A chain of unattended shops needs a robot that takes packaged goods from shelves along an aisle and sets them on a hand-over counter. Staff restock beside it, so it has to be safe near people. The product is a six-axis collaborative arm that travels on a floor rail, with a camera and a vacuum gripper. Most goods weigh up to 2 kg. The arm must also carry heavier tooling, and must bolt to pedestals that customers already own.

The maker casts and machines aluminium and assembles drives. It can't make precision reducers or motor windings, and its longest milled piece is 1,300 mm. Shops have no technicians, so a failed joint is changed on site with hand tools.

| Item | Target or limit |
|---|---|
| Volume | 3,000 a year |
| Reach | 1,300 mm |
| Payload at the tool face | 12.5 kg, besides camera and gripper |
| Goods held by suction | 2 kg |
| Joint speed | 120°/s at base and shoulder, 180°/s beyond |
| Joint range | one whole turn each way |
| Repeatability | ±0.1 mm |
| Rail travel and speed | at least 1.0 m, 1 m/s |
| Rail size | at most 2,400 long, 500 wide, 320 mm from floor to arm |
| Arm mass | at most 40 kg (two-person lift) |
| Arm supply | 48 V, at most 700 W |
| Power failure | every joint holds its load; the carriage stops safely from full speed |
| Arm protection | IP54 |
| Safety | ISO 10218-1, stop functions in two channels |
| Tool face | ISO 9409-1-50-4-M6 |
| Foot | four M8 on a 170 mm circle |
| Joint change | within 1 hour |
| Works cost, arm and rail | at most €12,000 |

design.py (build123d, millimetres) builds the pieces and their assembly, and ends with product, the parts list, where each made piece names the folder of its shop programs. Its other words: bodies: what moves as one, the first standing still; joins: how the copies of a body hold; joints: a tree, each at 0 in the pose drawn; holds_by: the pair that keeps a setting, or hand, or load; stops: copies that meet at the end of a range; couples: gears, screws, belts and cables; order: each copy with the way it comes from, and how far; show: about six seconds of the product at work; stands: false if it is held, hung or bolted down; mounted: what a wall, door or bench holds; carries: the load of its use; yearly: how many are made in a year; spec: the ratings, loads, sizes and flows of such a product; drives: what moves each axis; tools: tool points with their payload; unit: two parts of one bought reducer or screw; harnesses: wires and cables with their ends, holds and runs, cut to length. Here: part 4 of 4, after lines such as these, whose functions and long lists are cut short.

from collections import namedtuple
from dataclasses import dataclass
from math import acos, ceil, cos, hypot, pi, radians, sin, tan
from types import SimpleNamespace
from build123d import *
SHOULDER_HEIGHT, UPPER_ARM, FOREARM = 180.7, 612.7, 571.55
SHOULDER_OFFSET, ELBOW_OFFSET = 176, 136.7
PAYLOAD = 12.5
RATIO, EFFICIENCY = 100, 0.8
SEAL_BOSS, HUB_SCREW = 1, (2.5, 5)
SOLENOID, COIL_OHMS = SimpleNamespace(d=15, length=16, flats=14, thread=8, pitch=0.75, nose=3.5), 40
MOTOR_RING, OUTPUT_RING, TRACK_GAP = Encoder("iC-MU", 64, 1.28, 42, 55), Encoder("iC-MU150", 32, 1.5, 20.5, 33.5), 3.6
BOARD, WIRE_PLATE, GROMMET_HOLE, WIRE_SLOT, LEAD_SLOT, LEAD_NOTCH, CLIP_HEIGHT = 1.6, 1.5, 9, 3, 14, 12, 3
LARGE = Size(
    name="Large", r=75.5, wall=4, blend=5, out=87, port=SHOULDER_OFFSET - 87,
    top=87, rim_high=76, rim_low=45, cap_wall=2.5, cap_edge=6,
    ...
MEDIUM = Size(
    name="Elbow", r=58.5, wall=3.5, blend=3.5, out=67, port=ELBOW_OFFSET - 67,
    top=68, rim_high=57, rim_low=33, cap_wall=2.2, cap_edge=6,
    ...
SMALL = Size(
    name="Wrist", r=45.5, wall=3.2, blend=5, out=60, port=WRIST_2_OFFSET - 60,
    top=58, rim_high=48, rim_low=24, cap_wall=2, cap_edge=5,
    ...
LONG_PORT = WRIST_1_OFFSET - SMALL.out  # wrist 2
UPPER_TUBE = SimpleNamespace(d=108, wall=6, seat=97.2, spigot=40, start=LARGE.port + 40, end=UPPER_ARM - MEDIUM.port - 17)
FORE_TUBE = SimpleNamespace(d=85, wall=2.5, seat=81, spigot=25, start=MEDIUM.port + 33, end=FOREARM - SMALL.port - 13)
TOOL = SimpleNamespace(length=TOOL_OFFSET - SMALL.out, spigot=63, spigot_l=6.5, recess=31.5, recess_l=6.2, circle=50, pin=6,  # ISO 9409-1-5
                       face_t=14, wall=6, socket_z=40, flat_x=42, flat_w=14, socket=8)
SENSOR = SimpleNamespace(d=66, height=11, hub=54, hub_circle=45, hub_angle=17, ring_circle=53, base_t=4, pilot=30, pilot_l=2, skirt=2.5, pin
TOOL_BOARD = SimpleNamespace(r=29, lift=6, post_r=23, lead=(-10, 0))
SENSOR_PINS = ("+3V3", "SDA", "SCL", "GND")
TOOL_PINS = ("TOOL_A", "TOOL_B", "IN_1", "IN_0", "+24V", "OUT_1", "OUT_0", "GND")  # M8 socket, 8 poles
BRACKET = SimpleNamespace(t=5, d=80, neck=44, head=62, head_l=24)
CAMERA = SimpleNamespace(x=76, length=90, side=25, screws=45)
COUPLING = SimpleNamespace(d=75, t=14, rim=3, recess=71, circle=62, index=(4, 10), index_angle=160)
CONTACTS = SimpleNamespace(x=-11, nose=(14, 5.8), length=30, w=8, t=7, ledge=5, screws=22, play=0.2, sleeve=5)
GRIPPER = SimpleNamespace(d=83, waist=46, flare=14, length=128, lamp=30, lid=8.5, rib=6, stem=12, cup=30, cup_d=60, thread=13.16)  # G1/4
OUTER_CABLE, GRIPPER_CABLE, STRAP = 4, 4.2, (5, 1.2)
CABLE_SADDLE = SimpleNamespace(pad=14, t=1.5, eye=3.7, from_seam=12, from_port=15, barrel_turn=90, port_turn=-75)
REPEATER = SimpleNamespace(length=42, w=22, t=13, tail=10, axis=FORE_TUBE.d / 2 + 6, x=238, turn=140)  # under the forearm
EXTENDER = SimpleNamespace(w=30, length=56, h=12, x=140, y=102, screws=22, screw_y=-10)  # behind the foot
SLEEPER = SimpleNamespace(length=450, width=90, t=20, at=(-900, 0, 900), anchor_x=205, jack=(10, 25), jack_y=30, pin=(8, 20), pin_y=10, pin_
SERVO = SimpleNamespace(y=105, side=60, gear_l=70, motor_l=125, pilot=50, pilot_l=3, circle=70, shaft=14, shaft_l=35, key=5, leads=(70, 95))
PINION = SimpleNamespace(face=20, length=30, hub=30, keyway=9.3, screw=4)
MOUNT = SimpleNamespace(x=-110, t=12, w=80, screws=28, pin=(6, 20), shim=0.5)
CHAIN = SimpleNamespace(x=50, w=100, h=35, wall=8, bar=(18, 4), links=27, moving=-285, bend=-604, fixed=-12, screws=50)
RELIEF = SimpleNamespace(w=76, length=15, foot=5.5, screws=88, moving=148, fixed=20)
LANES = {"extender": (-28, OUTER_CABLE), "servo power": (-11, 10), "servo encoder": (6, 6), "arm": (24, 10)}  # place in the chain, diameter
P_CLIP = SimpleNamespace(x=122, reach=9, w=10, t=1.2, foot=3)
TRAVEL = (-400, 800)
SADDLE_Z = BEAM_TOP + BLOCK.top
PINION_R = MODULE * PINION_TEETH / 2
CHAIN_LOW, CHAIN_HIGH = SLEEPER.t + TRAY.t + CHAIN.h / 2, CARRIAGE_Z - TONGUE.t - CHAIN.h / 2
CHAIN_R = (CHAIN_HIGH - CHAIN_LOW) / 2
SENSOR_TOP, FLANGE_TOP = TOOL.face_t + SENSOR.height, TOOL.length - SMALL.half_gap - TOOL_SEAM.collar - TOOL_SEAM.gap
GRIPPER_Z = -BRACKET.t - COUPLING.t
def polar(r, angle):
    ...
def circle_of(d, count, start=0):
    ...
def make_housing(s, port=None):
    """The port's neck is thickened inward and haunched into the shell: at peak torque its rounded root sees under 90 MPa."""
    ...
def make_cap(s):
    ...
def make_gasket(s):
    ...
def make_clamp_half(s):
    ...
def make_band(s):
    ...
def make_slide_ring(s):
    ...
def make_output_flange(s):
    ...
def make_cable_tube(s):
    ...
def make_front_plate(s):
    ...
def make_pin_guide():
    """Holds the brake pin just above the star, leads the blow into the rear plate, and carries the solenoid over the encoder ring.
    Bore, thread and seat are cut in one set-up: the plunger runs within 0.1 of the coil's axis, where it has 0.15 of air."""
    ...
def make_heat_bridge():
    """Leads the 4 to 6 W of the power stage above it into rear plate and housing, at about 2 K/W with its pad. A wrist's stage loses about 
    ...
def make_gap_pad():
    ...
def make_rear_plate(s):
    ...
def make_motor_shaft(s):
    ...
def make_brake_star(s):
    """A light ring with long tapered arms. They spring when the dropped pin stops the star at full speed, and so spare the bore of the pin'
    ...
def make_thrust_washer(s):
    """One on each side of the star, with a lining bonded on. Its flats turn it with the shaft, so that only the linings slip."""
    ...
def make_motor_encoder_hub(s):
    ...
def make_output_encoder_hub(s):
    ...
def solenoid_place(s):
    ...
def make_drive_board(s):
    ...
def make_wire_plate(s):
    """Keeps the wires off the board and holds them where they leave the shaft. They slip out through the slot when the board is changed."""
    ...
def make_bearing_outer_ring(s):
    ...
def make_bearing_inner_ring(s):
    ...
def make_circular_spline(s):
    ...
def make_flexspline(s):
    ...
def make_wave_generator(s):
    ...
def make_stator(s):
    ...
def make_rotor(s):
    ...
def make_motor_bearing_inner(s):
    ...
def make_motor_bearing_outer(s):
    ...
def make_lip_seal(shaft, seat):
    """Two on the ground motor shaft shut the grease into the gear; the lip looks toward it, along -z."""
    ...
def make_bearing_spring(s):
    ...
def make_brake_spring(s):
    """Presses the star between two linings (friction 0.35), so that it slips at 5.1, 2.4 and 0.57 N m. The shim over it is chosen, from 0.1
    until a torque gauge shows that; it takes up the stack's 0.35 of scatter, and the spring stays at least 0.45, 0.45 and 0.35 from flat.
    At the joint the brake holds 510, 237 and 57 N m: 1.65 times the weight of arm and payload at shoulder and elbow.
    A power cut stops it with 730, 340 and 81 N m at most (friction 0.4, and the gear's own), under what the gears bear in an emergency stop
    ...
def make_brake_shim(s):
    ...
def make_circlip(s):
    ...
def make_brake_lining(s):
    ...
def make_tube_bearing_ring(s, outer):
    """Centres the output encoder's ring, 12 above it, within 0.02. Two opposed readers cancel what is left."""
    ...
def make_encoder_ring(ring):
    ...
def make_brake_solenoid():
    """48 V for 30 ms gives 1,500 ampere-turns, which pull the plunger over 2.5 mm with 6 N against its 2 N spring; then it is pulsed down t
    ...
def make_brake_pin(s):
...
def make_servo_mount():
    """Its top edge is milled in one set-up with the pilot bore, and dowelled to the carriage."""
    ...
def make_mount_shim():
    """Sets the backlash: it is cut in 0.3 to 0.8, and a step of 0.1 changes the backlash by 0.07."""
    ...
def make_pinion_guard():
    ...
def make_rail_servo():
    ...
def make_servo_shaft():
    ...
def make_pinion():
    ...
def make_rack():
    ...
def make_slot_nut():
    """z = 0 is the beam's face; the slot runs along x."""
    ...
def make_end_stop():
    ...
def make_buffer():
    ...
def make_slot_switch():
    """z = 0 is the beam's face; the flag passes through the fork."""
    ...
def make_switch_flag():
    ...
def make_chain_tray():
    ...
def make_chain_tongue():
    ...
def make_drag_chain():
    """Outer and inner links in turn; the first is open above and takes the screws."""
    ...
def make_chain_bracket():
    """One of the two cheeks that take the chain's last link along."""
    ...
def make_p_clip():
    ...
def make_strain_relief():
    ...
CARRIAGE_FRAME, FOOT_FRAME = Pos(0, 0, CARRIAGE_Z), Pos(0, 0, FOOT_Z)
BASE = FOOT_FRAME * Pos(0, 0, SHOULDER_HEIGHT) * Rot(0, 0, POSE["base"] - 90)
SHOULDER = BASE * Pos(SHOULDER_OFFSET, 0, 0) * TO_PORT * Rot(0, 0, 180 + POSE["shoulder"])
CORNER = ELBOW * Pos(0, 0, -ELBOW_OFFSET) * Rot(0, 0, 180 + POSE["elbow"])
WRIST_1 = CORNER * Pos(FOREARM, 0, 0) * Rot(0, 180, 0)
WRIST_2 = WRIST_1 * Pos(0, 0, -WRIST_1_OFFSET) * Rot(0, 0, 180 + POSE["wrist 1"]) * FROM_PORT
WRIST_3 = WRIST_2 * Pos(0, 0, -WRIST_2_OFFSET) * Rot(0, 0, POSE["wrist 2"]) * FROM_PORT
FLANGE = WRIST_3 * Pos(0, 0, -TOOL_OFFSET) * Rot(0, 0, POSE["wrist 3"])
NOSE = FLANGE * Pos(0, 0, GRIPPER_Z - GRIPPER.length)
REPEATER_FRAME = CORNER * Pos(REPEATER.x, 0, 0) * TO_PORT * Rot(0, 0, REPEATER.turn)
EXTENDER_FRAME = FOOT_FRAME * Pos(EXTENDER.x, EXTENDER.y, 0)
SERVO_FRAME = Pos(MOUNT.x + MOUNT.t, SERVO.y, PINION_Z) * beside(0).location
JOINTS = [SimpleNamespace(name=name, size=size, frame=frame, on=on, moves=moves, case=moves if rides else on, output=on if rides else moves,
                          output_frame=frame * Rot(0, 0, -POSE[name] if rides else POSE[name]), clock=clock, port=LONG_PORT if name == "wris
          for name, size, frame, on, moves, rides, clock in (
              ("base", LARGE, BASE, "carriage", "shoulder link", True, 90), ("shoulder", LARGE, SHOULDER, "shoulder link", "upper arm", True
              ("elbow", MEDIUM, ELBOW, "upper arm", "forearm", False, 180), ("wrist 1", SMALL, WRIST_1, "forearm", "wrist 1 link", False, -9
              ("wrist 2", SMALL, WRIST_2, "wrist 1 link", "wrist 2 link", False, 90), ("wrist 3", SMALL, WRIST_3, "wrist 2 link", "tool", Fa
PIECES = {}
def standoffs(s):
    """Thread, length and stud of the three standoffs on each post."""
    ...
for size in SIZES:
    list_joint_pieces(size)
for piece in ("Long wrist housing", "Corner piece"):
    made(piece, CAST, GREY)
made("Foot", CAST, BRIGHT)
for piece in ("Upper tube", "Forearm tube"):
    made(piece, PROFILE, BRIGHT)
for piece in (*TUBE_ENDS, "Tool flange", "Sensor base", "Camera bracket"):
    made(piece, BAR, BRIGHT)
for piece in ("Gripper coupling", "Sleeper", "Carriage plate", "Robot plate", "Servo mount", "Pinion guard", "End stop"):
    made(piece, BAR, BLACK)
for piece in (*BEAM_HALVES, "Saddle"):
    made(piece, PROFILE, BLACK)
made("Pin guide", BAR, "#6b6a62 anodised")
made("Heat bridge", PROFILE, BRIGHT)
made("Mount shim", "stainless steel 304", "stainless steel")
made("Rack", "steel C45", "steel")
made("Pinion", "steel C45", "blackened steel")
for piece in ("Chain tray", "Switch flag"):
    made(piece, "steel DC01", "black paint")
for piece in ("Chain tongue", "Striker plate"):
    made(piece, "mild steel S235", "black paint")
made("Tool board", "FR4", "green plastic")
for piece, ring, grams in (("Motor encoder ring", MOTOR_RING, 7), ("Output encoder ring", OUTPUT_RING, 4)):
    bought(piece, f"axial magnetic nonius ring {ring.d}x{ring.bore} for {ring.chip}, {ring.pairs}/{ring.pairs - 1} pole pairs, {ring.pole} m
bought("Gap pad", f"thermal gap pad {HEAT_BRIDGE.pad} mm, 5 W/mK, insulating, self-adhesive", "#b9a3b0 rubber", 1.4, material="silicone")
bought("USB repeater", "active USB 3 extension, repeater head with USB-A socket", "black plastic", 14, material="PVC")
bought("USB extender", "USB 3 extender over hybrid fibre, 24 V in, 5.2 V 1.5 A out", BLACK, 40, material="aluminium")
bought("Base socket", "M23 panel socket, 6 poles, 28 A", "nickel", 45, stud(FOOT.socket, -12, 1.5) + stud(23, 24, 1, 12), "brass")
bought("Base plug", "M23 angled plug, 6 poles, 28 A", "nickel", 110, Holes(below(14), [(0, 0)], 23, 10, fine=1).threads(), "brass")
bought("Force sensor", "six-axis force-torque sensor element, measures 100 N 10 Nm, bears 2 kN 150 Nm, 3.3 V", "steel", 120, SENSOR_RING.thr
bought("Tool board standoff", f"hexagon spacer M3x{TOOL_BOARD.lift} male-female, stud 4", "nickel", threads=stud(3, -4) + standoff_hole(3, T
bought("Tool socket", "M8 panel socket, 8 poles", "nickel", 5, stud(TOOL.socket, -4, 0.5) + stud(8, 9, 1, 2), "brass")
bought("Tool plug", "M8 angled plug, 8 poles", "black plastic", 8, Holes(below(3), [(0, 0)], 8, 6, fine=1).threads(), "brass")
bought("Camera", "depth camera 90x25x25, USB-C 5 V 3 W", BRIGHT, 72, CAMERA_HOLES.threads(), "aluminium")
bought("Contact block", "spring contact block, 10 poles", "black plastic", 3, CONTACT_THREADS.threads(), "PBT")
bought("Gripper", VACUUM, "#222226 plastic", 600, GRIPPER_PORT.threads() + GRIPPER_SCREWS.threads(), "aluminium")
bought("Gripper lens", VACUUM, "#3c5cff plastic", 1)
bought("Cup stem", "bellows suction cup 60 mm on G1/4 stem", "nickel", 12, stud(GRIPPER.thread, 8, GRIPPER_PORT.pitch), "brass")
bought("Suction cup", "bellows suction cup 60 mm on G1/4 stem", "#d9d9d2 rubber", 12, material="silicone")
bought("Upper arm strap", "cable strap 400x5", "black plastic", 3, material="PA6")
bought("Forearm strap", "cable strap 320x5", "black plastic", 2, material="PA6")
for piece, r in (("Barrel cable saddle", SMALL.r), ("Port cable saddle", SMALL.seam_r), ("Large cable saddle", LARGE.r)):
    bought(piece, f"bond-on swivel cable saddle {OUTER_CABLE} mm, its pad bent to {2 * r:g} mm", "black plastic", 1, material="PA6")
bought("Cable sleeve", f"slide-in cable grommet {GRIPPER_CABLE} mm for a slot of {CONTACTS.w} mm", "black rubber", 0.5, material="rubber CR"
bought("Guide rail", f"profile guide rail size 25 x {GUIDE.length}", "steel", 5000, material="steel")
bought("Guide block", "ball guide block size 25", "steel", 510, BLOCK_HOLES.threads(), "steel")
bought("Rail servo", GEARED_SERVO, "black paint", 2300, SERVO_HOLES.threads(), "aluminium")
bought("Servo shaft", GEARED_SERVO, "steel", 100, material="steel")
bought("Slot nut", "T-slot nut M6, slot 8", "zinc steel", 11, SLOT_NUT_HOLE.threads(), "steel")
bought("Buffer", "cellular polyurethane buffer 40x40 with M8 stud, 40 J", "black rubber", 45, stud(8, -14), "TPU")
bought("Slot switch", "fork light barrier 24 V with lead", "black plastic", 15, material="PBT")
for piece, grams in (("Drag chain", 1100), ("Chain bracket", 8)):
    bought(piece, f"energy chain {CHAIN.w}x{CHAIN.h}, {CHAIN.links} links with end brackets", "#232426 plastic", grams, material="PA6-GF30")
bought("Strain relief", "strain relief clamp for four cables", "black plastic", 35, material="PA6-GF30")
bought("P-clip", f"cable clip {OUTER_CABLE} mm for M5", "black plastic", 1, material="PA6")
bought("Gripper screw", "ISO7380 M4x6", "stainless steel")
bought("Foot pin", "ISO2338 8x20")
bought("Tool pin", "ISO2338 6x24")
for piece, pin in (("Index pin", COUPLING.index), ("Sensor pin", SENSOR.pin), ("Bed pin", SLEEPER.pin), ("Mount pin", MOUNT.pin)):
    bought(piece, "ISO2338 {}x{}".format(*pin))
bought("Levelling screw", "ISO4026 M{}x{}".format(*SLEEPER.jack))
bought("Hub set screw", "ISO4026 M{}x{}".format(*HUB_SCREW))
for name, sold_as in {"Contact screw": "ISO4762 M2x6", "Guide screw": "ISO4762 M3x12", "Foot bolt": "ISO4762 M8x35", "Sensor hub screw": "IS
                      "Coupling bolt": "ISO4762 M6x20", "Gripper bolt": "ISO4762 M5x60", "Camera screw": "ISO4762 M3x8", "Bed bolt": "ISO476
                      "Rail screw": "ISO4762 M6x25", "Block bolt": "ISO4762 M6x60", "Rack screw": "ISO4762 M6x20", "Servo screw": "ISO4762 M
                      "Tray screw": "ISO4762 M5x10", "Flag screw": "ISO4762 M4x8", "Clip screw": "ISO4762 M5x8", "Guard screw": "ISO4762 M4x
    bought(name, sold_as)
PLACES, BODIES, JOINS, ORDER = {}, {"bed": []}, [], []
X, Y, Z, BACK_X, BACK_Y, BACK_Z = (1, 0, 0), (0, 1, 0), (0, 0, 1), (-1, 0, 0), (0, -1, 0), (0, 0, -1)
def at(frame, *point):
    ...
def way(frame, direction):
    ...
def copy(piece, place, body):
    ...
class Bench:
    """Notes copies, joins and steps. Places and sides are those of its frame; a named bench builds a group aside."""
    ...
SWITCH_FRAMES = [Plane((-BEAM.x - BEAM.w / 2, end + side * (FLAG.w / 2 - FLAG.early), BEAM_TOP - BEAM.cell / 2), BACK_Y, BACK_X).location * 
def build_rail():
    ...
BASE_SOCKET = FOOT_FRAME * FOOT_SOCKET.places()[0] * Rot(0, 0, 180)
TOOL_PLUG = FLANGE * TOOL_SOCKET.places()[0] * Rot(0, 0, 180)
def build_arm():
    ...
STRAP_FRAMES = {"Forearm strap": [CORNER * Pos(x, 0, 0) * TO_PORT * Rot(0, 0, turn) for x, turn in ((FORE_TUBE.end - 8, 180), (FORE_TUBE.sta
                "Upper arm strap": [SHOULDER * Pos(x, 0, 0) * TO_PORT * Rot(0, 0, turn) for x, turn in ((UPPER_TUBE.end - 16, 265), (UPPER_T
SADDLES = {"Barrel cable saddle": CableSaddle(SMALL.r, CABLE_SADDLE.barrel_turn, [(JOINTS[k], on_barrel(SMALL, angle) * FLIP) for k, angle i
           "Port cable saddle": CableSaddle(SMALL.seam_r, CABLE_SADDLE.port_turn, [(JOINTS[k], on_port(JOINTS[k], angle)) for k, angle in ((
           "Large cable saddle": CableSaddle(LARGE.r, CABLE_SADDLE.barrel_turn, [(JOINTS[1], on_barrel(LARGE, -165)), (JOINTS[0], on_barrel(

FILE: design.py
def build_tool():
    b, gripper = Bench(FLANGE, "tool"), Pos(0, 0, GRIPPER_Z)
    b.put("Tool pin", TOOL_PIN.places()[0] * Pos(0, 0, -TOOL_PIN.depth), BACK_Z, 20)
    b.put("Camera bracket", Pos(0, 0, -BRACKET.t), BACK_Z, 30)
    b.put("Camera", Pos(CAMERA.x, 0, -BRACKET.t), BACK_Z, 30)
    b.put("Camera screw", [Pos(0, 0, -BRACKET.t) * p for p in BRACKET_HOLES[2].places()], Z, 20)
    b.put("P-clip", CAMERA_CLIP_PLACE, BACK_Z, 40)
    b.put("Clip screw", CAMERA_CLIP_PLACE * Pos(0, 0, P_CLIP.foot), BACK_Z, 40)
    wired = Bench(FLANGE, "tool", "wired coupling")
    coupling = wired.put("Gripper coupling")
    wired.put("Index pin", COUPLING_INDEX.places()[0] * Pos(0, 0, -COUPLING_INDEX.depth), BACK_Z, 20, join=(coupling, "press"))
    _, sleeve = wired.step([copy("Contact block", FLANGE * gripper * Pos(CONTACTS.x, 0, 0), "tool"), copy("Cable sleeve", FLANGE * COUPLING_CABLE, "tool")], Z, 30)
    JOINS.append([sleeve, coupling, "glue"])
    wired.put("Contact screw", CONTACT_SCREWS.places(), BACK_Z, 20)
    b.put_group(wired, BACK_Z, 30)
    b.put("Coupling bolt", COUPLING_BOLTS.places(), BACK_Z, 40)
    b.step([copy("Gripper", FLANGE * gripper, "tool"), copy("Gripper lens", FLANGE * gripper * GRIPPER_PANEL.location * Pos(0, 4, 0), "tool")], BACK_Z, 30)
    b.put("Gripper screw", [gripper * p for p in GRIPPER_SCREWS.places()], Y, 20)
    b.put("Gripper bolt", [gripper * p for p in GRIPPER_BOLTS.places()], BACK_Z, 150)
    b.step([copy("Cup stem", NOSE, "tool"), copy("Suction cup", NOSE * Pos(0, 0, -GRIPPER.stem), "tool")], BACK_Z, 20)
    Bench(TOOL_PLUG, "tool").put("Tool plug", side=Z, travel=20)
    Bench(BASE_SOCKET, "carriage").put("Base plug", side=Z, travel=20)
    for (piece, frames), body, tube in zip(STRAP_FRAMES.items(), ("forearm", "upper arm"), ("Forearm tube-1", "Upper tube-1")):
        for frame in frames:
            Bench(frame, body).wrap(piece, Pos(), "tied", (tube, "tie"))
    Bench(REPEATER_FRAME, "forearm").put("USB repeater", side=X, travel=20, join=("Forearm tube-1", "glue"))
    for piece, saddle in SADDLES.items():
        for j, seat in saddle.seats:
            Bench(j.frame * seat, j.case).put(piece, side=X, travel=10, join=(j.housing, "glue"))


build_rail()
build_arm()
build_tool()

# ================================================================ wiring
# Supply: 48 V from the control cabinet over the M23 socket in the foot, 7.5 A typical. The controller shares its 615 W among the joints; the cabinet trips above 10 A, or 13 A for 2 s.
# That guards every link between the joints: plugs 10 A, AWG18 silicone (16 A) as far as the forearm, then AWG20 (12 A) for the 10, 7 and 4 A that the wrists take at their rated load.
# Wrist 3 feeds the tool's AWG26 wires (4.6 A, plugs 2 A) through a 2 A fuse, and the tool board, which takes 0.35 A, has a 1 A fuse at its inlet.
# The cabinet also holds the mains fuse and the braking resistor; the cable's screen earths the foot through the socket's shell.
# Stop: the cabinet's two channels slow the arm, then cut the 48 V. Each joint has two processors that read bus, supply, encoders and phase currents and check each other.
# Either one cuts the gate drivers and opens a switch of its own in the brake coil's circuit, so the pins drop even while the motors feed the supply back.
# Each drive board makes 12 V (gate drivers) and 5 V 0.2 A (encoders) by step-down converters, and 3.3 V 0.1 A (processors, RS-485 bus) from the 5 V, and hands 48 V and bus on.
# An SM712 array at each bus socket, and at the tool's, leads static discharge from the RS-485 pair to the ground plane.
# Each motor hangs on its board's three-phase bridge at J5 (15, 11.5 and 3.5 A rms rated; 17.8, 12.4 and 4.8 A at peak). At top speed it makes 40, 39 and 36 V peak between lines.
# Each brake solenoid hangs on 48 V at J6 (1.2 A to pull, 0.22 A to hold); the three encoder readers sit under the board.
# The tool board ends the bus, and makes 24 V 0.6 A for the gripper (M8 socket and tool cable) and 3.3 V for the force sensor (J2).
# The camera (5 V 0.6 A) has 2.2 m of USB cable to the repeater under the forearm, and that 3 m to the extender on the carriage, which gives 5.2 V: 4.85 V arrive over AWG22.
# The extender (24 V 0.2 A and fibre), the rail's servo (48 V 10 A, brake 24 V, encoder 5 V) and the fork switches (24 V) are run from the cabinet.
def outlet(unit, by, frame, point, out, **more):
    return {"on": unit, "by": by, "at": at(frame, *point), "out": way(frame, out), **more}


def hold(frame, point, along, **by):
    return {**by, "at": at(frame, *point), "along": way(frame, along)}


def led(frame, *points):
    return [at(frame, *point) for point in points]


def board_side(j, side, **when):
    """Where a link's wires reach a joint: through its shaft and grommet, or through its port to the clip on the board's edge.
    The shaft's wires are threaded, pinned and tested on the joint's bench. Plugs for a port are ready made, and are fed up beside the plates before the seam is shut."""
    s, (power, bus) = j.size, ("J1", "J2") if side == "port" else ("J3", "J4")
    grip = hold(j.frame, (*clip_eye(s), s.board_z + BOARD + CLIP_HEIGHT / 2), Z, by=j.clip, **when) if side == "port" else hold(j.frame, (0, 0, s.wire_plate_z + 0.6), Z, by=j.grommet)
    how = when if side == "port" else {"fitted_in_place": True}
    plugs = {name: {"board": j.board, "ref": ref, "keyed": "each tail reaches only its own socket", **how} for name, ref in (("power", power), ("bus", bus))}
    return SimpleNamespace(name=f"{j.name} {side}", hold=grip, plugs=plugs, tails=s.tails[side], pins=("power.1", "power.2", "bus.1", "bus.2"), plus="+48V")


def single_plug(name, end, plus="+48V", grip=None, tails=()):
    return SimpleNamespace(name=name, hold=grip, plugs={"plug": end}, tails=tails, pins=[f"plug.{k}" for k in (1, 2, 3, 4)], plus=plus)


def plug_pair(frame, point, body, first, second):
    """Joins two harnesses inside a seam, and is reached through it. The first one's wires leave along +x."""
    return [single_plug("seam", {"by": "Mini-Fit 2x2", "amps": 13, "body": body, "at": at(frame, *point), "out": way(frame, out), "row": way(frame, Y), "mates": f"{other}.seam plug"})  # HCS contacts
            for out, other in ((X, second), (BACK_X, first))]


def link_harness(name, after, a, b, length, points, gauge, amps):
    """The red and black supply pair and the white and black bus pair."""
    wires = ((a.plus if a.plus == b.plus else f"{a.plus}>{b.plus}", f"AWG{gauge} red silicone", amps), ("GND", f"AWG{gauge} black silicone", amps), ("BUS_A", "AWG28 white silicone", 0.05), ("BUS_B", "AWG28 black silicone", 0.05))
    start, end = [side.name if side.hold else f"{side.name} plug" for side in (a, b)]
    return {"name": name, "after": after,
            "ends": {f"{side.name} {key}": plug for side in (a, b) for key, plug in side.plugs.items()},
            "holds": {side.name: side.hold for side in (a, b) if side.hold},
            "runs": [{"via": [start, length, *points, end], "cover": "twisted"},
                     *[[side.name, tail, f"{side.name} {key}"] for side in (a, b) for key, tail in zip(side.plugs, side.tails)]],
            "wires": [[net, f"{a.name} {p}", f"{b.name} {q}", size, load] for (net, size, load), p, q in zip(wires, a.pins, b.pins)]}


def motor_leads(j):
    """The thick leads of the larger stators leave the end turns along the axis, and go ahead of the stator through its bore."""
    s = j.size
    if s is SMALL:
        start, out, rise = (s.stator_d / 2 - 2, 0, s.stack_to + s.turns / 2 + 0.5), X, (s.sleeve_r + s.turns + 1, 0, s.plate_top)
    else:
        start, out, rise = (s.lead_r, 0, s.stack_to + s.turns), Z, (s.sleeve_r + 3, 0, s.board_z - 2)
    return {"name": f"{j.name.capitalize()} motor leads", "after": j.built,
            "ends": {"winding": outlet(j.stator, "lead", j.frame, start, out, row=way(j.frame, Y)), "bridge": {"board": j.board, "ref": "J5", "fitted_in_place": True}},
            "runs": [["winding", s.tails["motor"], *led(j.frame, rise, (s.sleeve_r + 4.5, 0, s.wire_plate_z + 3)), "bridge"]],
            "wires": [[phase, f"winding.{k}", f"bridge.{k}", f"AWG{s.gauge} {colour} silicone", s.amps] for k, phase, colour in ((1, "U", "blue"), (2, "V", "yellow"), (3, "W", "green"))]}


def brake_leads(j):
    frame = j.frame * solenoid_place(j.size)
    return {"name": f"{j.name.capitalize()} brake leads", "after": j.built,
            "ends": {"coil": outlet(j.solenoid, "lead", frame, (0, -SOLENOID.d / 2, SOLENOID.length - 2), BACK_Y, row=way(frame, X)), "plug": {"board": j.board, "ref": "J6"}},
            "runs": [["coil", j.size.tails["brake"], "plug"]],
            "wires": [[net, f"coil.{k}", f"plug.{k}", "AWG28 yellow silicone", 0.22] for k, net in ((1, "+48V"), (2, "COIL"))]}


def arm_harnesses():
    """Each joint and each tube carries its wires when it is fitted, so that none is threaded through a closed link, and a joint is changed by unplugging it."""
    base, shoulder, elbow, first, second, third = JOINTS
    socket = single_plug("socket", outlet("Base socket-1", "lead", BASE_SOCKET, (0, 0, -12), BACK_Z, pins=dict(zip("1234", led(BASE_SOCKET, *((x, y, -12) for x, y in circle_of(9, 4)))))))
    in_foot = plug_pair(FOOT_FRAME, (5, 40, 15), "carriage", "Socket leads", "Base wires")
    in_forearm = plug_pair(CORNER, (FORE_TUBE.start, 0, 0), "forearm", "Forearm wires", "Elbow wires")
    feed = single_plug("feed", {"board": third.board, "ref": "J7", "fitted_in_place": True}, "+48V_TOOL", board_side(third, "shaft").hold, SMALL.tails["tool"])
    tool = single_plug("tool", {"board": "Tool board-1", "ref": "J1"}, "+48V_IN")

    def port(j, after=None):
        return board_side(j, "port", after=after or f"@{j.name} joint")

    def slack(j):
        return led(j.frame, (j.port, 0, 0), (j.port - 13, 4, -9), (45, -8, -19), (43, -18, -6), (38, -11, 15))

    return [link_harness("Socket leads", "Base socket-1", socket, in_foot[0], 100, led(FOOT_FRAME, (45, 12, 42), (42, 38, 20)), 18, 10),
            link_harness("Base wires", base.built, in_foot[1], board_side(base, "shaft"), 270, led(FOOT_FRAME, (-24, 28, 18), (-5, 5, 45), (0, 0, 100)), 18, 10),
            link_harness("Shoulder wires", shoulder.built, board_side(shoulder, "shaft"), port(base, "@shoulder joint"), 250, led(SHOULDER, (0, 0, 0), (0, 0, -LARGE.out)), 18, 10),
            link_harness("Upper arm wires", "@upper tube", board_side(shoulder, "port"), port(elbow), 570, led(SHOULDER, (LARGE.port, -10, 10), (UPPER_ARM / 2, 0, 0), (UPPER_ARM - MEDIUM.port, 8, 8)), 18, 10),
            link_harness("Elbow wires", elbow.built, board_side(elbow, "shaft"), in_forearm[1], 255, led(CORNER, (0, 0, ELBOW_OFFSET), (0, 0, MEDIUM.port), (12, 0, 12)), 18, 10),
            link_harness("Forearm wires", "@forearm tube", in_forearm[0], port(first), 455, led(CORNER, (FOREARM - SMALL.port, -4, -5)), 20, 10),
            link_harness("Wrist 1 wires", first.built, board_side(first, "shaft"), port(second), 200, slack(second), 20, 7),
            link_harness("Wrist 2 wires", second.built, board_side(second, "shaft"), port(third), 185, slack(third), 20, 4),
            link_harness("Wrist 3 wires", third.built, feed, tool, 180, led(FLANGE, (0, 0, TOOL.length), (-12, 13, 50), (-24, 0, 50), (-12, -11, 52)), 26, 0.35),
            *map(motor_leads, JOINTS), *map(brake_leads, JOINTS)]


def tool_harnesses():
    def leads(name, after, end, ref, length, nets, colours):
        return {"name": name, "after": after, "ends": {"unit": end, "board": {"board": "Tool board-1", "ref": ref, "fitted_in_place": True}}, "runs": [["unit", length, "board"]],
                "wires": [[net, f"unit.{k}", f"board.{k}", f"AWG28 {colour} silicone", 0.6 if net in ("+24V", "GND") else 0.05] for k, (net, colour) in enumerate(zip(nets, colours.split()), 1)]}

    inside = COUPLING.d / 2 + CONTACTS.x - CONTACTS.length / 2
    wrap = [(*polar(r, angle), z) for r, angle, z in ((54, 65, 39), (50, 115, 38), (62, 160, 30), (74, 182, 8))]
    return [leads("Force sensor leads", "Tool board screw-3", outlet("Force sensor-1", "lead", FLANGE, (*TOOL_BOARD.lead, SENSOR_TOP - 1), Z), "J2", 33, SENSOR_PINS, "red blue yellow black"),
            leads("Tool socket leads", "Tool socket-1", outlet("Tool socket-1", "lead", TOOL_PLUG, (0, 0, -4), BACK_Z, pins=dict(zip("12345678", led(TOOL_PLUG, *((x, y, -4) for x, y in circle_of(4, 8)))))),
                  "J3", 23, TOOL_PINS, "white brown green yellow grey pink blue red"),
            {"name": "Gripper cable", "after": "Cable sleeve-1",
             "ends": {"plug": outlet("Tool socket-1", "M8 8", TOOL_PLUG, (-20, 0, 18), BACK_X, drawn="Tool plug-1", after="Tool plug-1"),
                      "coupling": outlet("Contact block-1", "mould", FLANGE * COUPLING_CABLE, (0, 0, -inside), Z)},
             "holds": {"sleeve": hold(FLANGE * COUPLING_CABLE, (0, 0, 0), BACK_Z, by="Cable sleeve-1")},
             "runs": [["plug", 229, *led(FLANGE, *wrap), "sleeve", inside, "coupling"]],
             "cables": [{"kind": "4x0.14 robot cable", "d": GRIPPER_CABLE, "from": "plug", "to": "coupling",
                         "cores": [["TOOL_A", "1", "1", "white", 0.05], ["TOOL_B", "2", "2", "brown", 0.05], ["+24V", "5", "3", "grey", 0.5], ["GND", "8", "4", "red", 0.5]]}]}]


def chain_cable(lane, kind, amps, end, way_there, **cores):
    """From a unit on the carriage, through the drag chain, and on toward the cabinet."""
    x, d = CHAIN.x + LANES[lane][0], LANES[lane][1]
    in_chain = round(RELIEF.moving + RELIEF.fixed - RELIEF.length - 2 * CHAIN.bend + pi * CHAIN_R)
    return {"name": f"{lane.capitalize()} cable",
            "ends": {"unit": end, "cabinet": {"by": "open", "at": (SLEEPER.length / 2 + 40, 400 - x, d / 2 + 0.5), "out": BACK_X}},
            "holds": {"carriage": hold(Pos(), (x, RELIEF.moving, CHAIN_HIGH), BACK_Y, by="Strain relief-2"), "bed": hold(Pos(), (x, RELIEF.fixed, CHAIN_LOW), BACK_Y, by="Strain relief-1")},
            "runs": [["unit", *way_there, "carriage"], {"via": ["carriage", in_chain, "bed"], "chain": True}, ["bed", round(505 - 1.55 * x), (x + 35, 310 - x, 8), "cabinet"]],
            "cables": [{"kind": kind, "d": d, "from": "unit", "to": "cabinet", "amps": amps, **cores}]}


def rolling_loop(frame, start, bend, end, out, back):
    """A U that lies round a seam: out along one circle (radius, z) and back along another. It rolls round the housing as the joint turns."""
    legs = [[(*polar(r, first + (bend - first) * k / 4), z) for k in (1, 2, 3)] for first, (r, z) in ((start, out), (end, back))]
    return led(frame, *legs[0], (*polar((out[0] + back[0]) / 2, bend), (out[1] + back[1]) / 2), *legs[1][::-1])


def outer_harnesses():
    """The camera cable is held at both sides of each seam. The wrist's loops lie in its crook and under it, behind the gripper."""
    straps = {f"{piece}-{k}": hold(frame, (strap_eye(tube), 0, 0), Z, by=f"{piece}-{k}")
              for (piece, frames), tube in zip(STRAP_FRAMES.items(), (FORE_TUBE, UPPER_TUBE)) for k, frame in enumerate(frames, 1)}
    straps["plate"] = hold(FOOT_FRAME, (P_CLIP.x - P_CLIP.reach, 0, OUTER_CABLE / 2 + P_CLIP.t), Y, by="P-clip-1")
    straps["bracket"] = hold(FLANGE * CAMERA_CLIP_PLACE, (-P_CLIP.reach, 0, OUTER_CABLE / 2 + P_CLIP.t), BACK_Y, by="P-clip-2")
    straps |= {f"{piece}-{k}": hold(frame * Pos(s.r + CABLE_SADDLE.eye, 0, 0) * Rot(s.turn, 0, 0), (0, 0, 0), Z, by=f"{piece}-{k}")
               for piece, s in SADDLES.items() for k, frame in enumerate(PLACES[piece], 1)}
    over_the_wrist = [160, (-1020, -15, 885), (-1003, -10, 858), (-1000, 35, 882), "bracket",
                      520, *rolling_loop(WRIST_3, 200, -65, 200, (52, -112), (50, -50)), "Barrel cable saddle-1",
                      135, *led(WRIST_3, (0, -50, -42)), "Port cable saddle-1",
                      445, *rolling_loop(WRIST_2, 180, -50, 180, (54, -73), (53, -47)), "Barrel cable saddle-2",
                      160, *led(WRIST_2, (-35, -35, -45), (5, -50, -44), (40, -38, -42)), "Port cable saddle-2",
                      420, *led(WRIST_1, (45, 58, -92), (115, 62, -100), (145, 78, -65), (95, 92, -35), (20, 92, -38), (0, 66, -46)), "Barrel cable saddle-3", 68, "Forearm strap-1", 240]
    down_the_arm = [73, "Forearm strap-2",
                    645, (-318, 15, 925), (-280, 0, 880), (-160, -40, 887), (-123, -65, 948), (-133, -85, 996), (-165, -105, 1013), (-200, -122, 990), "Upper arm strap-1",
                    418, (-187, -154, 902), (-197, -185, 824), (-191, -194, 775), (-154, -202, 737), (-107, -199, 707), "Upper arm strap-2",
                    362, (-25, -196, 570), (40, -180, 548), (92, -160, 495), (88, -140, 435), (45, -122, 402), "Large cable saddle-1",
                    672, (31, -134, 330), (110, -172, 283), (205, -183, 283), (250, -135, 283), (210, -61, 283), (133, -11, 350), "Large cable saddle-2",
                    770, *rolling_loop(BASE, 95, -90, 95, (100, -85), (122, -177)), "plate", 61]
    camera = outlet("Camera-1", "USB-C", FLANGE, (CAMERA.x, CAMERA.length / 2, -BRACKET.t - CAMERA.side / 2), Y, row=way(FLANGE, Z))
    socket = outlet("USB repeater-1", "USB-A", REPEATER_FRAME, (REPEATER.axis, 0, 0), Z, row=way(REPEATER_FRAME, Y))
    tail = outlet("USB repeater-1", "mould", REPEATER_FRAME, (REPEATER.axis, 0, -REPEATER.length - REPEATER.tail), BACK_Z)
    port = outlet("USB extender-1", "USB-A", EXTENDER_FRAME, (0, -EXTENDER.length / 2, EXTENDER.h / 2), BACK_Y, row=X)
    usb = [{"name": name, "ends": {"device": device, "host": host}, "holds": {key: straps[key] for key in via if isinstance(key, str)}, "runs": [["device", *via, "host"]],
            "cables": [{"kind": "USB robot cable black", "d": OUTER_CABLE, "from": "device", "to": "host", "amps": 0.6}]}
           for name, device, via, host in (("Camera cable", camera, over_the_wrist, socket), ("Camera extension", tail, down_the_arm, port))]
    servo = [outlet("Rail servo-1", "mould", SERVO_FRAME, (SERVO.side / 2 + 12, 0, SERVO.gear_l + z), X) for z in SERVO.leads]
    switches = [{"name": f"Fork switch {k} lead",
                 "ends": {"unit": outlet(f"Slot switch-{k}", "mould", frame, (-9, 0, 6), BACK_X), "cabinet": {"by": "open", "at": at(frame, -110, 3 - frame.position.Z, 85), "out": X}},
                 "runs": [["unit", 225, "cabinet"]], "cables": [{"kind": "3x0.14 cable", "d": 3.5, "from": "unit", "to": "cabinet", "amps": 0.05}]} for k, frame in enumerate(SWITCH_FRAMES, 1)]
    return [*usb, chain_cable("extender", "hybrid fibre robot cable black", 0.2, outlet("USB extender-1", "mould", EXTENDER_FRAME, (0, EXTENDER.length / 2, EXTENDER.h / 2), Y), [375, (130, 255, 275), (50, 275, 245)]),
            # The bus has a twisted 120 ohm pair under a screen of its own, beside the supply cores.
            chain_cable("arm", "2x2.5 screened hybrid robot cable with a screened twisted pair", 10, outlet("Base socket-1", "M23", BASE_SOCKET, (-36, 0, 43), BACK_X, drawn="Base plug-1"), [335, (100, 225, 273)],
                        cores=[["+48V", "1", "1", "red", 10], ["GND", "2", "2", "black", 10], ["BUS_A", "3", "3", "white 0.25 mm2", 0.05], ["BUS_B", "4", "4", "brown 0.25 mm2", 0.05]]),
            chain_cable("servo power", "6x1.5 screened robot cable", 10, servo[0], [225, (45, 245, 165)]), chain_cable("servo encoder", "6x0.14 screened robot cable", 0.2, servo[1], [195]), *switches]


def placed(piece, solid):
    return [place * solid for place in PLACES[piece]]


if __name__ == "__main__":
    assembly = Compound(children=[
        *placed("Sleeper", make_sleeper()),  # Sleeper
        *placed("Front beam", make_beam(-1)),  # Front beam
        *placed("Rear beam", make_beam(1)),  # Rear beam
        *placed("Guide rail", make_guide_rail()),  # Guide rail
        *placed("Guide block", make_guide_block()),  # Guide block
        *placed("Saddle", make_saddle()),  # Saddle
        *placed("Striker plate", make_striker_plate()),  # Striker plate
        *placed("Carriage plate", make_carriage_plate()),  # Carriage plate
        *placed("Robot plate", make_robot_plate()),  # Robot plate
        *placed("Rack", make_rack()),  # Rack
        *placed("Pinion", make_pinion()),  # Pinion
        *placed("Pinion guard", make_pinion_guard()),  # Pinion guard
        *placed("Servo mount", make_servo_mount()),  # Servo mount
        *placed("Mount shim", make_mount_shim()),  # Mount shim
        *placed("Rail servo", make_rail_servo()),  # Rail servo
        *placed("Servo shaft", make_servo_shaft()),  # Servo shaft
        *placed("Slot nut", make_slot_nut()),  # Slot nut
        *placed("End stop", make_end_stop()),  # End stop
        *placed("Buffer", make_buffer()),  # Buffer
        *placed("Slot switch", make_slot_switch()),  # Slot switch
        *placed("Switch flag", make_switch_flag()),  # Switch flag
        *placed("Chain tray", make_chain_tray()),  # Chain tray
        *placed("Chain tongue", make_chain_tongue()),  # Chain tongue
        *placed("Drag chain", make_drag_chain()),  # Drag chain
        *placed("Chain bracket", make_chain_bracket()),  # Chain bracket
        *placed("Strain relief", make_strain_relief()),  # Strain relief
        *placed("P-clip", make_p_clip()),  # P-clip
        *placed("Foot", make_foot()),  # Foot
        *placed("Base socket", make_base_socket()),  # Base socket
        *placed("Base plug", make_base_plug()),  # Base plug
        *placed("Large housing", make_housing(LARGE)),  # Large housing
        *placed("Large cap", make_cap(LARGE)),  # Large cap
        *placed("Large clamp half", make_clamp_half(LARGE)),  # Large clamp half
        *placed("Large slide ring", make_slide_ring(LARGE)),  # Large slide ring
        *placed("Large output flange", make_output_flange(LARGE)),  # Large output flange
        *placed("Large cable tube", make_cable_tube(LARGE)),  # Large cable tube
        *placed("Large front plate", make_front_plate(LARGE)),  # Large front plate
        *placed("Large rear plate", make_rear_plate(LARGE)),  # Large rear plate
        *placed("Large motor shaft", make_motor_shaft(LARGE)),  # Large motor shaft
        *placed("Large brake star", make_brake_star(LARGE)),  # Large brake star
        *placed("Large motor encoder hub", make_motor_encoder_hub(LARGE)),  # Large motor encoder hub
        *placed("Large output encoder hub", make_output_encoder_hub(LARGE)),  # Large output encoder hub
        *placed("Large drive board", make_drive_board(LARGE)),  # Large drive board
        *placed("Large wire plate", make_wire_plate(LARGE)),  # Large wire plate
        *placed("Large bearing outer ring", make_bearing_outer_ring(LARGE)),  # Large bearing outer ring
        *placed("Large bearing inner ring", make_bearing_inner_ring(LARGE)),  # Large bearing inner ring
        *placed("Large circular spline", make_circular_spline(LARGE)),  # Large circular spline
        *placed("Large flexspline", make_flexspline(LARGE)),  # Large flexspline
        *placed("Large wave generator", make_wave_generator(LARGE)),  # Large wave generator
        *placed("Large stator", make_stator(LARGE)),  # Large stator
        *placed("Large rotor", make_rotor(LARGE)),  # Large rotor
        *placed("Large motor bearing inner", make_motor_bearing_inner(LARGE)),  # Large motor bearing inner
        *placed("Large motor bearing outer", make_motor_bearing_outer(LARGE)),  # Large motor bearing outer
        *placed("Large shaft seal", make_lip_seal(LARGE.track_d, LARGE.seal_d)),  # Large shaft seal
        *placed("Large bearing spring", make_bearing_spring(LARGE)),  # Large bearing spring
        *placed("Large brake spring", make_brake_spring(LARGE)),  # Large brake spring
        *placed("Large circlip", make_circlip(LARGE)),  # Large circlip
        *placed("Large thrust washer", make_thrust_washer(LARGE)),  # Large thrust washer
        *placed("Large brake lining", make_brake_lining(LARGE)),  # Large brake lining
        *placed("Large output seal", make_lip_seal(LARGE.nose_d, LARGE.nose_seal_d)),  # Large output seal
        *placed("Large tube bearing inner", make_tube_bearing_ring(LARGE, False)),  # Large tube bearing inner
        *placed("Large tube bearing outer", make_tube_bearing_ring(LARGE, True)),  # Large tube bearing outer
        *placed("Large brake shim", make_brake_shim(LARGE)),  # Large brake shim
        *placed("Large brake solenoid", make_brake_solenoid()),  # Large brake solenoid
        *placed("Large brake pin", make_brake_pin(LARGE)),  # Large brake pin
        *placed("Large grommet", make_grommet(LARGE)),  # Large grommet
        *placed("Large wire clip", make_wire_clip(LARGE)),  # Large wire clip
        *placed("Large cap gasket", make_gasket(LARGE)),  # Large cap gasket
        *placed("Large seam band", make_band(LARGE)),  # Large seam band
        *placed("Large board standoff", make_standoff(*standoffs(LARGE)["board"])),  # Large board standoff
        *placed("Large plate standoff", make_standoff(*standoffs(LARGE)["plate"])),  # Large plate standoff
        *placed("Large cap standoff", make_standoff(*standoffs(LARGE)["cap"])),  # Large cap standoff
        *placed("Large gear screw", make_cap_screw(LARGE.screw, LARGE.gear_screw_l)),  # Large gear screw
        *placed("Large flange screw", make_cap_screw(LARGE.screw, LARGE.flange_screw_l)),  # Large flange screw
        *placed("Large clamp screw", make_cap_screw(LARGE.screw, LARGE.clamp_screw_l)),  # Large clamp screw
        *placed("Large set screw", make_set_screw(LARGE.set_screw, LARGE.set_screw + 1)),  # Large set screw
        *placed("Large dowel", make_dowel(*LARGE.dowel)),  # Large dowel
        *placed("Large diamond pin", make_diamond_pin(LARGE.screw)),  # Large diamond pin
        *placed("Large cap screw", make_button_screw(LARGE.post_screw, 8)),  # Large cap screw
        *placed("Elbow housing", make_housing(MEDIUM)),  # Elbow housing
        *placed("Elbow cap", make_cap(MEDIUM)),  # Elbow cap
        *placed("Elbow clamp half", make_clamp_half(MEDIUM)),  # Elbow clamp half
        *placed("Elbow slide ring", make_slide_ring(MEDIUM)),  # Elbow slide ring
        *placed("Elbow output flange", make_output_flange(MEDIUM)),  # Elbow output flange
        *placed("Elbow cable tube", make_cable_tube(MEDIUM)),  # Elbow cable tube
        *placed("Elbow front plate", make_front_plate(MEDIUM)),  # Elbow front plate
        *placed("Elbow rear plate", make_rear_plate(MEDIUM)),  # Elbow rear plate
        *placed("Elbow motor shaft", make_motor_shaft(MEDIUM)),  # Elbow motor shaft
        *placed("Elbow brake star", make_brake_star(MEDIUM)),  # Elbow brake star
        *placed("Elbow motor encoder hub", make_motor_encoder_hub(MEDIUM)),  # Elbow motor encoder hub
        *placed("Elbow output encoder hub", make_output_encoder_hub(MEDIUM)),  # Elbow output encoder hub
        *placed("Elbow drive board", make_drive_board(MEDIUM)),  # Elbow drive board
        *placed("Elbow wire plate", make_wire_plate(MEDIUM)),  # Elbow wire plate
        *placed("Elbow bearing outer ring", make_bearing_outer_ring(MEDIUM)),  # Elbow bearing outer ring
        *placed("Elbow bearing inner ring", make_bearing_inner_ring(MEDIUM)),  # Elbow bearing inner ring
        *placed("Elbow circular spline", make_circular_spline(MEDIUM)),  # Elbow circular spline
        *placed("Elbow flexspline", make_flexspline(MEDIUM)),  # Elbow flexspline
        *placed("Elbow wave generator", make_wave_generator(MEDIUM)),  # Elbow wave generator
        *placed("Elbow stator", make_stator(MEDIUM)),  # Elbow stator
        *placed("Elbow rotor", make_rotor(MEDIUM)),  # Elbow rotor
        *placed("Elbow motor bearing inner", make_motor_bearing_inner(MEDIUM)),  # Elbow motor bearing inner
        *placed("Elbow motor bearing outer", make_motor_bearing_outer(MEDIUM)),  # Elbow motor bearing outer
        *placed("Elbow shaft seal", make_lip_seal(MEDIUM.track_d, MEDIUM.seal_d)),  # Elbow shaft seal
        *placed("Elbow bearing spring", make_bearing_spring(MEDIUM)),  # Elbow bearing spring
        *placed("Elbow brake spring", make_brake_spring(MEDIUM)),  # Elbow brake spring
        *placed("Elbow circlip", make_circlip(MEDIUM)),  # Elbow circlip
        *placed("Elbow thrust washer", make_thrust_washer(MEDIUM)),  # Elbow thrust washer
        *placed("Elbow brake lining", make_brake_lining(MEDIUM)),  # Elbow brake lining
        *placed("Elbow output seal", make_lip_seal(MEDIUM.nose_d, MEDIUM.nose_seal_d)),  # Elbow output seal
        *placed("Elbow tube bearing inner", make_tube_bearing_ring(MEDIUM, False)),  # Elbow tube bearing inner
        *placed("Elbow tube bearing outer", make_tube_bearing_ring(MEDIUM, True)),  # Elbow tube bearing outer
        *placed("Elbow brake shim", make_brake_shim(MEDIUM)),  # Elbow brake shim
        *placed("Elbow brake solenoid", make_brake_solenoid()),  # Elbow brake solenoid
        *placed("Elbow brake pin", make_brake_pin(MEDIUM)),  # Elbow brake pin
        *placed("Elbow grommet", make_grommet(MEDIUM)),  # Elbow grommet
        *placed("Elbow wire clip", make_wire_clip(MEDIUM)),  # Elbow wire clip
        *placed("Elbow cap gasket", make_gasket(MEDIUM)),  # Elbow cap gasket
        *placed("Elbow seam band", make_band(MEDIUM)),  # Elbow seam band
        *placed("Elbow board standoff", make_standoff(*standoffs(MEDIUM)["board"])),  # Elbow board standoff
        *placed("Elbow plate standoff", make_standoff(*standoffs(MEDIUM)["plate"])),  # Elbow plate standoff
        *placed("Elbow cap standoff", make_standoff(*standoffs(MEDIUM)["cap"])),  # Elbow cap standoff
        *placed("Elbow gear screw", make_cap_screw(MEDIUM.screw, MEDIUM.gear_screw_l)),  # Elbow gear screw
        *placed("Elbow flange screw", make_cap_screw(MEDIUM.screw, MEDIUM.flange_screw_l)),  # Elbow flange screw
        *placed("Elbow clamp screw", make_cap_screw(MEDIUM.screw, MEDIUM.clamp_screw_l)),  # Elbow clamp screw

        *placed("Elbow set screw", make_set_screw(MEDIUM.set_screw, MEDIUM.set_screw + 1)),  # Elbow set screw
        *placed("Elbow dowel", make_dowel(*MEDIUM.dowel)),  # Elbow dowel
        *placed("Elbow diamond pin", make_diamond_pin(MEDIUM.screw)),  # Elbow diamond pin
        *placed("Elbow cap screw", make_button_screw(MEDIUM.post_screw, 8)),  # Elbow cap screw
        *placed("Wrist housing", make_housing(SMALL)),  # Wrist housing
        *placed("Wrist cap", make_cap(SMALL)),  # Wrist cap
        *placed("Wrist clamp half", make_clamp_half(SMALL)),  # Wrist clamp half
        *placed("Wrist slide ring", make_slide_ring(SMALL)),  # Wrist slide ring
        *placed("Wrist output flange", make_output_flange(SMALL)),  # Wrist output flange
        *placed("Wrist cable tube", make_cable_tube(SMALL)),  # Wrist cable tube
        *placed("Wrist front plate", make_front_plate(SMALL)),  # Wrist front plate
        *placed("Wrist rear plate", make_rear_plate(SMALL)),  # Wrist rear plate
        *placed("Wrist motor shaft", make_motor_shaft(SMALL)),  # Wrist motor shaft
        *placed("Wrist brake star", make_brake_star(SMALL)),  # Wrist brake star
        *placed("Wrist motor encoder hub", make_motor_encoder_hub(SMALL)),  # Wrist motor encoder hub
        *placed("Wrist output encoder hub", make_output_encoder_hub(SMALL)),  # Wrist output encoder hub
        *placed("Wrist drive board", make_drive_board(SMALL)),  # Wrist drive board
        *placed("Wrist wire plate", make_wire_plate(SMALL)),  # Wrist wire plate
        *placed("Wrist bearing outer ring", make_bearing_outer_ring(SMALL)),  # Wrist bearing outer ring
        *placed("Wrist bearing inner ring", make_bearing_inner_ring(SMALL)),  # Wrist bearing inner ring
        *placed("Wrist circular spline", make_circular_spline(SMALL)),  # Wrist circular spline
        *placed("Wrist flexspline", make_flexspline(SMALL)),  # Wrist flexspline
        *placed("Wrist wave generator", make_wave_generator(SMALL)),  # Wrist wave generator
        *placed("Wrist stator", make_stator(SMALL)),  # Wrist stator
        *placed("Wrist rotor", make_rotor(SMALL)),  # Wrist rotor
        *placed("Wrist motor bearing inner", make_motor_bearing_inner(SMALL)),  # Wrist motor bearing inner
        *placed("Wrist motor bearing outer", make_motor_bearing_outer(SMALL)),  # Wrist motor bearing outer
        *placed("Wrist shaft seal", make_lip_seal(SMALL.track_d, SMALL.seal_d)),  # Wrist shaft seal
        *placed("Wrist bearing spring", make_bearing_spring(SMALL)),  # Wrist bearing spring
        *placed("Wrist brake spring", make_brake_spring(SMALL)),  # Wrist brake spring
        *placed("Wrist circlip", make_circlip(SMALL)),  # Wrist circlip
        *placed("Wrist thrust washer", make_thrust_washer(SMALL)),  # Wrist thrust washer
        *placed("Wrist brake lining", make_brake_lining(SMALL)),  # Wrist brake lining
        *placed("Wrist output seal", make_lip_seal(SMALL.nose_d, SMALL.nose_seal_d)),  # Wrist output seal
        *placed("Wrist tube bearing inner", make_tube_bearing_ring(SMALL, False)),  # Wrist tube bearing inner
        *placed("Wrist tube bearing outer", make_tube_bearing_ring(SMALL, True)),  # Wrist tube bearing outer
        *placed("Wrist brake shim", make_brake_shim(SMALL)),  # Wrist brake shim
        *placed("Wrist brake solenoid", make_brake_solenoid()),  # Wrist brake solenoid
        *placed("Wrist brake pin", make_brake_pin(SMALL)),  # Wrist brake pin
        *placed("Wrist grommet", make_grommet(SMALL)),  # Wrist grommet
        *placed("Wrist wire clip", make_wire_clip(SMALL)),  # Wrist wire clip
        *placed("Wrist cap gasket", make_gasket(SMALL)),  # Wrist cap gasket
        *placed("Wrist seam band", make_band(SMALL)),  # Wrist seam band
        *placed("Wrist board standoff", make_standoff(*standoffs(SMALL)["board"])),  # Wrist board standoff
        *placed("Wrist plate standoff", make_standoff(*standoffs(SMALL)["plate"])),  # Wrist plate standoff
        *placed("Wrist cap standoff", make_standoff(*standoffs(SMALL)["cap"])),  # Wrist cap standoff
        *placed("Wrist gear screw", make_cap_screw(SMALL.screw, SMALL.gear_screw_l)),  # Wrist gear screw
        *placed("Wrist flange screw", make_cap_screw(SMALL.screw, SMALL.flange_screw_l)),  # Wrist flange screw
        *placed("Wrist clamp screw", make_cap_screw(SMALL.screw, SMALL.clamp_screw_l)),  # Wrist clamp screw
        *placed("Wrist set screw", make_set_screw(SMALL.set_screw, SMALL.set_screw + 1)),  # Wrist set screw
        *placed("Wrist dowel", make_dowel(*SMALL.dowel)),  # Wrist dowel
        *placed("Wrist diamond pin", make_diamond_pin(SMALL.screw)),  # Wrist diamond pin
        *placed("Wrist cap screw", make_button_screw(SMALL.post_screw, 8)),  # Wrist cap screw
        *placed("Motor encoder ring", make_encoder_ring(MOTOR_RING)),  # Motor encoder ring
        *placed("Output encoder ring", make_encoder_ring(OUTPUT_RING)),  # Output encoder ring
        *placed("Pin guide", make_pin_guide()),  # Pin guide
        *placed("Heat bridge", make_heat_bridge()),  # Heat bridge
        *placed("Gap pad", make_gap_pad()),  # Gap pad
        *placed("Long wrist housing", make_housing(SMALL, LONG_PORT)),  # Long wrist housing
        *placed("Corner piece", make_corner()),  # Corner piece
        *placed("Upper tube", make_tube(UPPER_TUBE)),  # Upper tube
        *placed("Forearm tube", make_tube(FORE_TUBE)),  # Forearm tube
        *placed("Shoulder tube end", make_tube_end(*TUBE_ENDS["Shoulder tube end"])),  # Shoulder tube end
        *placed("Elbow tube end", make_tube_end(*TUBE_ENDS["Elbow tube end"])),  # Elbow tube end
        *placed("Corner tube end", make_tube_end(*TUBE_ENDS["Corner tube end"])),  # Corner tube end
        *placed("Wrist tube end", make_tube_end(*TUBE_ENDS["Wrist tube end"])),  # Wrist tube end
        *placed("Upper arm strap", make_strap(UPPER_TUBE)),  # Upper arm strap
        *placed("Forearm strap", make_strap(FORE_TUBE)),  # Forearm strap
        *placed("Barrel cable saddle", make_cable_saddle(SMALL.r, CABLE_SADDLE.barrel_turn)),  # Barrel cable saddle
        *placed("Port cable saddle", make_cable_saddle(SMALL.seam_r, CABLE_SADDLE.port_turn)),  # Port cable saddle
        *placed("Large cable saddle", make_cable_saddle(LARGE.r, CABLE_SADDLE.barrel_turn)),  # Large cable saddle
        *placed("Cable sleeve", make_cable_sleeve()),  # Cable sleeve
        *placed("Tool flange", make_tool_flange()),  # Tool flange
        *placed("Sensor base", make_sensor_base()),  # Sensor base
        *placed("Force sensor", make_force_sensor()),  # Force sensor
        *placed("Tool board", make_tool_board()),  # Tool board
        *placed("Tool socket", make_tool_socket()),  # Tool socket
        *placed("Tool plug", make_tool_plug()),  # Tool plug
        *placed("Camera bracket", make_camera_bracket()),  # Camera bracket
        *placed("Camera", make_camera()),  # Camera
        *placed("USB repeater", make_repeater()),  # USB repeater
        *placed("USB extender", make_extender()),  # USB extender
        *placed("Gripper coupling", make_gripper_coupling()),  # Gripper coupling
        *placed("Contact block", make_contact_block()),  # Contact block
        *placed("Gripper", make_gripper()),  # Gripper
        *placed("Gripper lens", make_gripper_lens()),  # Gripper lens
        *placed("Cup stem", make_cup_stem()),  # Cup stem
        *placed("Suction cup", make_suction_cup()),  # Suction cup
        *placed("Tool board standoff", make_standoff(3, TOOL_BOARD.lift, 4)),  # Tool board standoff
        *placed("Foot pin", make_dowel(8, 20)),  # Foot pin
        *placed("Tool pin", make_dowel(6, 24)),  # Tool pin
        *placed("Index pin", make_dowel(*COUPLING.index)),  # Index pin
        *placed("Hub set screw", make_set_screw(*HUB_SCREW)),  # Hub set screw
        *placed("Guide screw", make_cap_screw(3, 12)),  # Guide screw
        *placed("Contact screw", make_cap_screw(2, 6)),  # Contact screw
        *placed("Sensor pin", make_dowel(*SENSOR.pin)),  # Sensor pin
        *placed("Bed pin", make_dowel(*SLEEPER.pin)),  # Bed pin
        *placed("Mount pin", make_dowel(*MOUNT.pin)),  # Mount pin
        *placed("Levelling screw", make_set_screw(*SLEEPER.jack)),  # Levelling screw
        *placed("Foot bolt", make_cap_screw(8, 35)),  # Foot bolt
        *placed("Sensor hub screw", make_cap_screw(4, 12)),  # Sensor hub screw
        *placed("Sensor ring screw", make_cap_screw(4, 10)),  # Sensor ring screw
        *placed("Tool board screw", make_cap_screw(3, 5)),  # Tool board screw
        *placed("Coupling bolt", make_cap_screw(6, 20)),  # Coupling bolt
        *placed("Gripper bolt", make_cap_screw(5, 60)),  # Gripper bolt
        *placed("Gripper screw", make_button_screw(4, 6)),  # Gripper screw
        *placed("Camera screw", make_cap_screw(3, 8)),  # Camera screw
        *placed("Bed bolt", make_cap_screw(8, 20)),  # Bed bolt
        *placed("Rail screw", make_cap_screw(6, 25)),  # Rail screw
        *placed("Block bolt", make_cap_screw(6, 60)),  # Block bolt
        *placed("Rack screw", make_cap_screw(6, 20)),  # Rack screw
        *placed("Servo screw", make_cap_screw(5, 16)),  # Servo screw
        *placed("Stop bolt", make_cap_screw(6, 40)),  # Stop bolt
        *placed("Tray screw", make_cap_screw(5, 10)),  # Tray screw
        *placed("Flag screw", make_cap_screw(4, 8)),  # Flag screw
        *placed("Guard screw", make_cap_screw(4, 20)),  # Guard screw
        *placed("Clip screw", make_cap_screw(5, 8)),  # Clip screw
        *placed("Pinion set screw", make_set_screw(PINION.screw, 6)),  # Pinion set screw
    ])

product = {
    "name": "Six-axis collaborative arm on a store rail",
    "yearly": 3000,
    "pieces": PIECES,
    "bodies": BODIES,
    "joins": JOINS,
    "joints": [
        {"name": "rail", "type": "slide", "on": "bed", "moves": "carriage", "at": (0, 0, SADDLE_Z), "axis": Y, "range": TRAVEL},
        # The controller keeps the links apart: the upper tube meets the rail near shoulder -160 and +108, and the folded forearm meets the base joint.
        *[{"name": j.name, "type": "hinge", "on": j.on, "moves": j.moves, "at": at(j.frame, 0, 0, j.size.ring_face), "axis": way(j.frame, Z), "range": [-360, 360]} for j in JOINTS],
        {"name": "pinion", "type": "hinge", "on": "carriage", "moves": "pinion", "at": at(SERVO_FRAME, 0, 0, 0), "axis": X},
        *[{"name": f"{j.name} rotor", "type": "hinge", "on": j.case, "moves": f"{j.name} rotor", "at": at(j.frame, 0, 0, 0), "axis": way(j.frame, Z)} for j in JOINTS],
        # The coil holds each brake pin up, and the solenoid's own spring drops it
        *[{"name": f"{j.name} brake", "type": "slide", "on": j.case, "moves": f"{j.name} brake pin", "at": at(j.frame * solenoid_place(j.size), 0, 0, 0),
           "axis": way(j.frame, BACK_Z), "range": [0, j.size.stroke], "holds_by": [j.solenoid, j.pin]} for j in JOINTS],
        # A star slips only when the dropped pin stops it while the motor still turns.
        *[{"name": f"{j.name} brake slip", "type": "hinge", "on": f"{j.name} rotor", "moves": f"{j.name} brake star", "at": at(j.frame, 0, 0, j.size.star_z),
           "axis": way(j.frame, Z), "holds_by": [j.lining, j.star]} for j in JOINTS]],
    "stops": [{"joint": "rail", "at": end, "between": [f"Striker plate-{k + 1}", f"Buffer-{k + 1}"]} for k, end in enumerate(TRAVEL)],
    "couples": [
        {"follows": "pinion", "drive": "rail", "ratio": -180 / (pi * PINION_R), "between": ["Pinion-1", "Rack-1"]},
        *[{"follows": f"{j.name} rotor", "drive": j.name, "ratio": (RATIO + 1) * (1 if j.case == j.on else -1), "between": [j.cam, j.spline], "unit": True} for j in JOINTS]],
    "drives": [
        {"joint": "rail", "by": ["Rail servo-1", "Servo shaft-1"], "rated": 300, "peak": 900, "speed": 1000, "brake": True},
        # Rated is the motor's lasting torque through the gear, under the gears' greatest average torques (281, 140, 51 N m); peak is the controller's limit, under the gear's own.
        *[{"joint": j.name, "by": [j.stator, j.rotor], "rated": j.size.rated, "peak": j.size.peak, "speed": j.size.speed, "brake": True} for j in JOINTS]],
    "tools": [{"on": "Tool flange-1", "at": at(FLANGE, 0, 0, 0), "payload_kg": PAYLOAD}],
    "carries": [{"on": ["Tool flange-1"], "newtons": round(9.81 * PAYLOAD)}],
    "harnesses": arm_harnesses() + tool_harnesses() + outer_harnesses(),
    "order": ORDER,
    "stands": False,
    "mounted": ["Sleeper-1", "Sleeper-2", "Sleeper-3"],
    "show": [
        {"move": {"rail": -300, "base": 190, "shoulder": -32, "elbow": 45, "wrist 1": 103, "wrist 2": 25, "wrist 3": 180}, "seconds": 2},
        {"move": {"base": 196, "shoulder": -5, "elbow": 18, "wrist 2": 0}, "seconds": 0.8},
        {"move": {"shoulder": -36, "elbow": 45, "wrist 1": 99, "wrist 2": -45, "wrist 3": 120}, "seconds": 0.8},
        {"move": {"rail": 0, "base": 0, "shoulder": 0, "elbow": 0, "wrist 1": 0, "wrist 2": 0, "wrist 3": -120}, "seconds": 2},
        {"move": {"shoulder": 5, "elbow": 18, "wrist 1": 23, "wrist 3": -185}, "seconds": 0.8}],
    "spec": {"grams": 33500 + 1200 + 82000, "volts": 48, "watts": 615, "ip": 54, "mates": [["Foot-1", "PCD 170"], ["Tool flange-1", "PCD 50"]],
             "loads": [{"joint": j.name, "newton_metres": j.size.peak} for j in JOINTS],
             "flows": [{"of": "air", "bar": 0.8, "in": at(NOSE, 0, 0, -GRIPPER.stem), "out": at(NOSE, 0, 0, 5), "bore": 4.5}]},
}
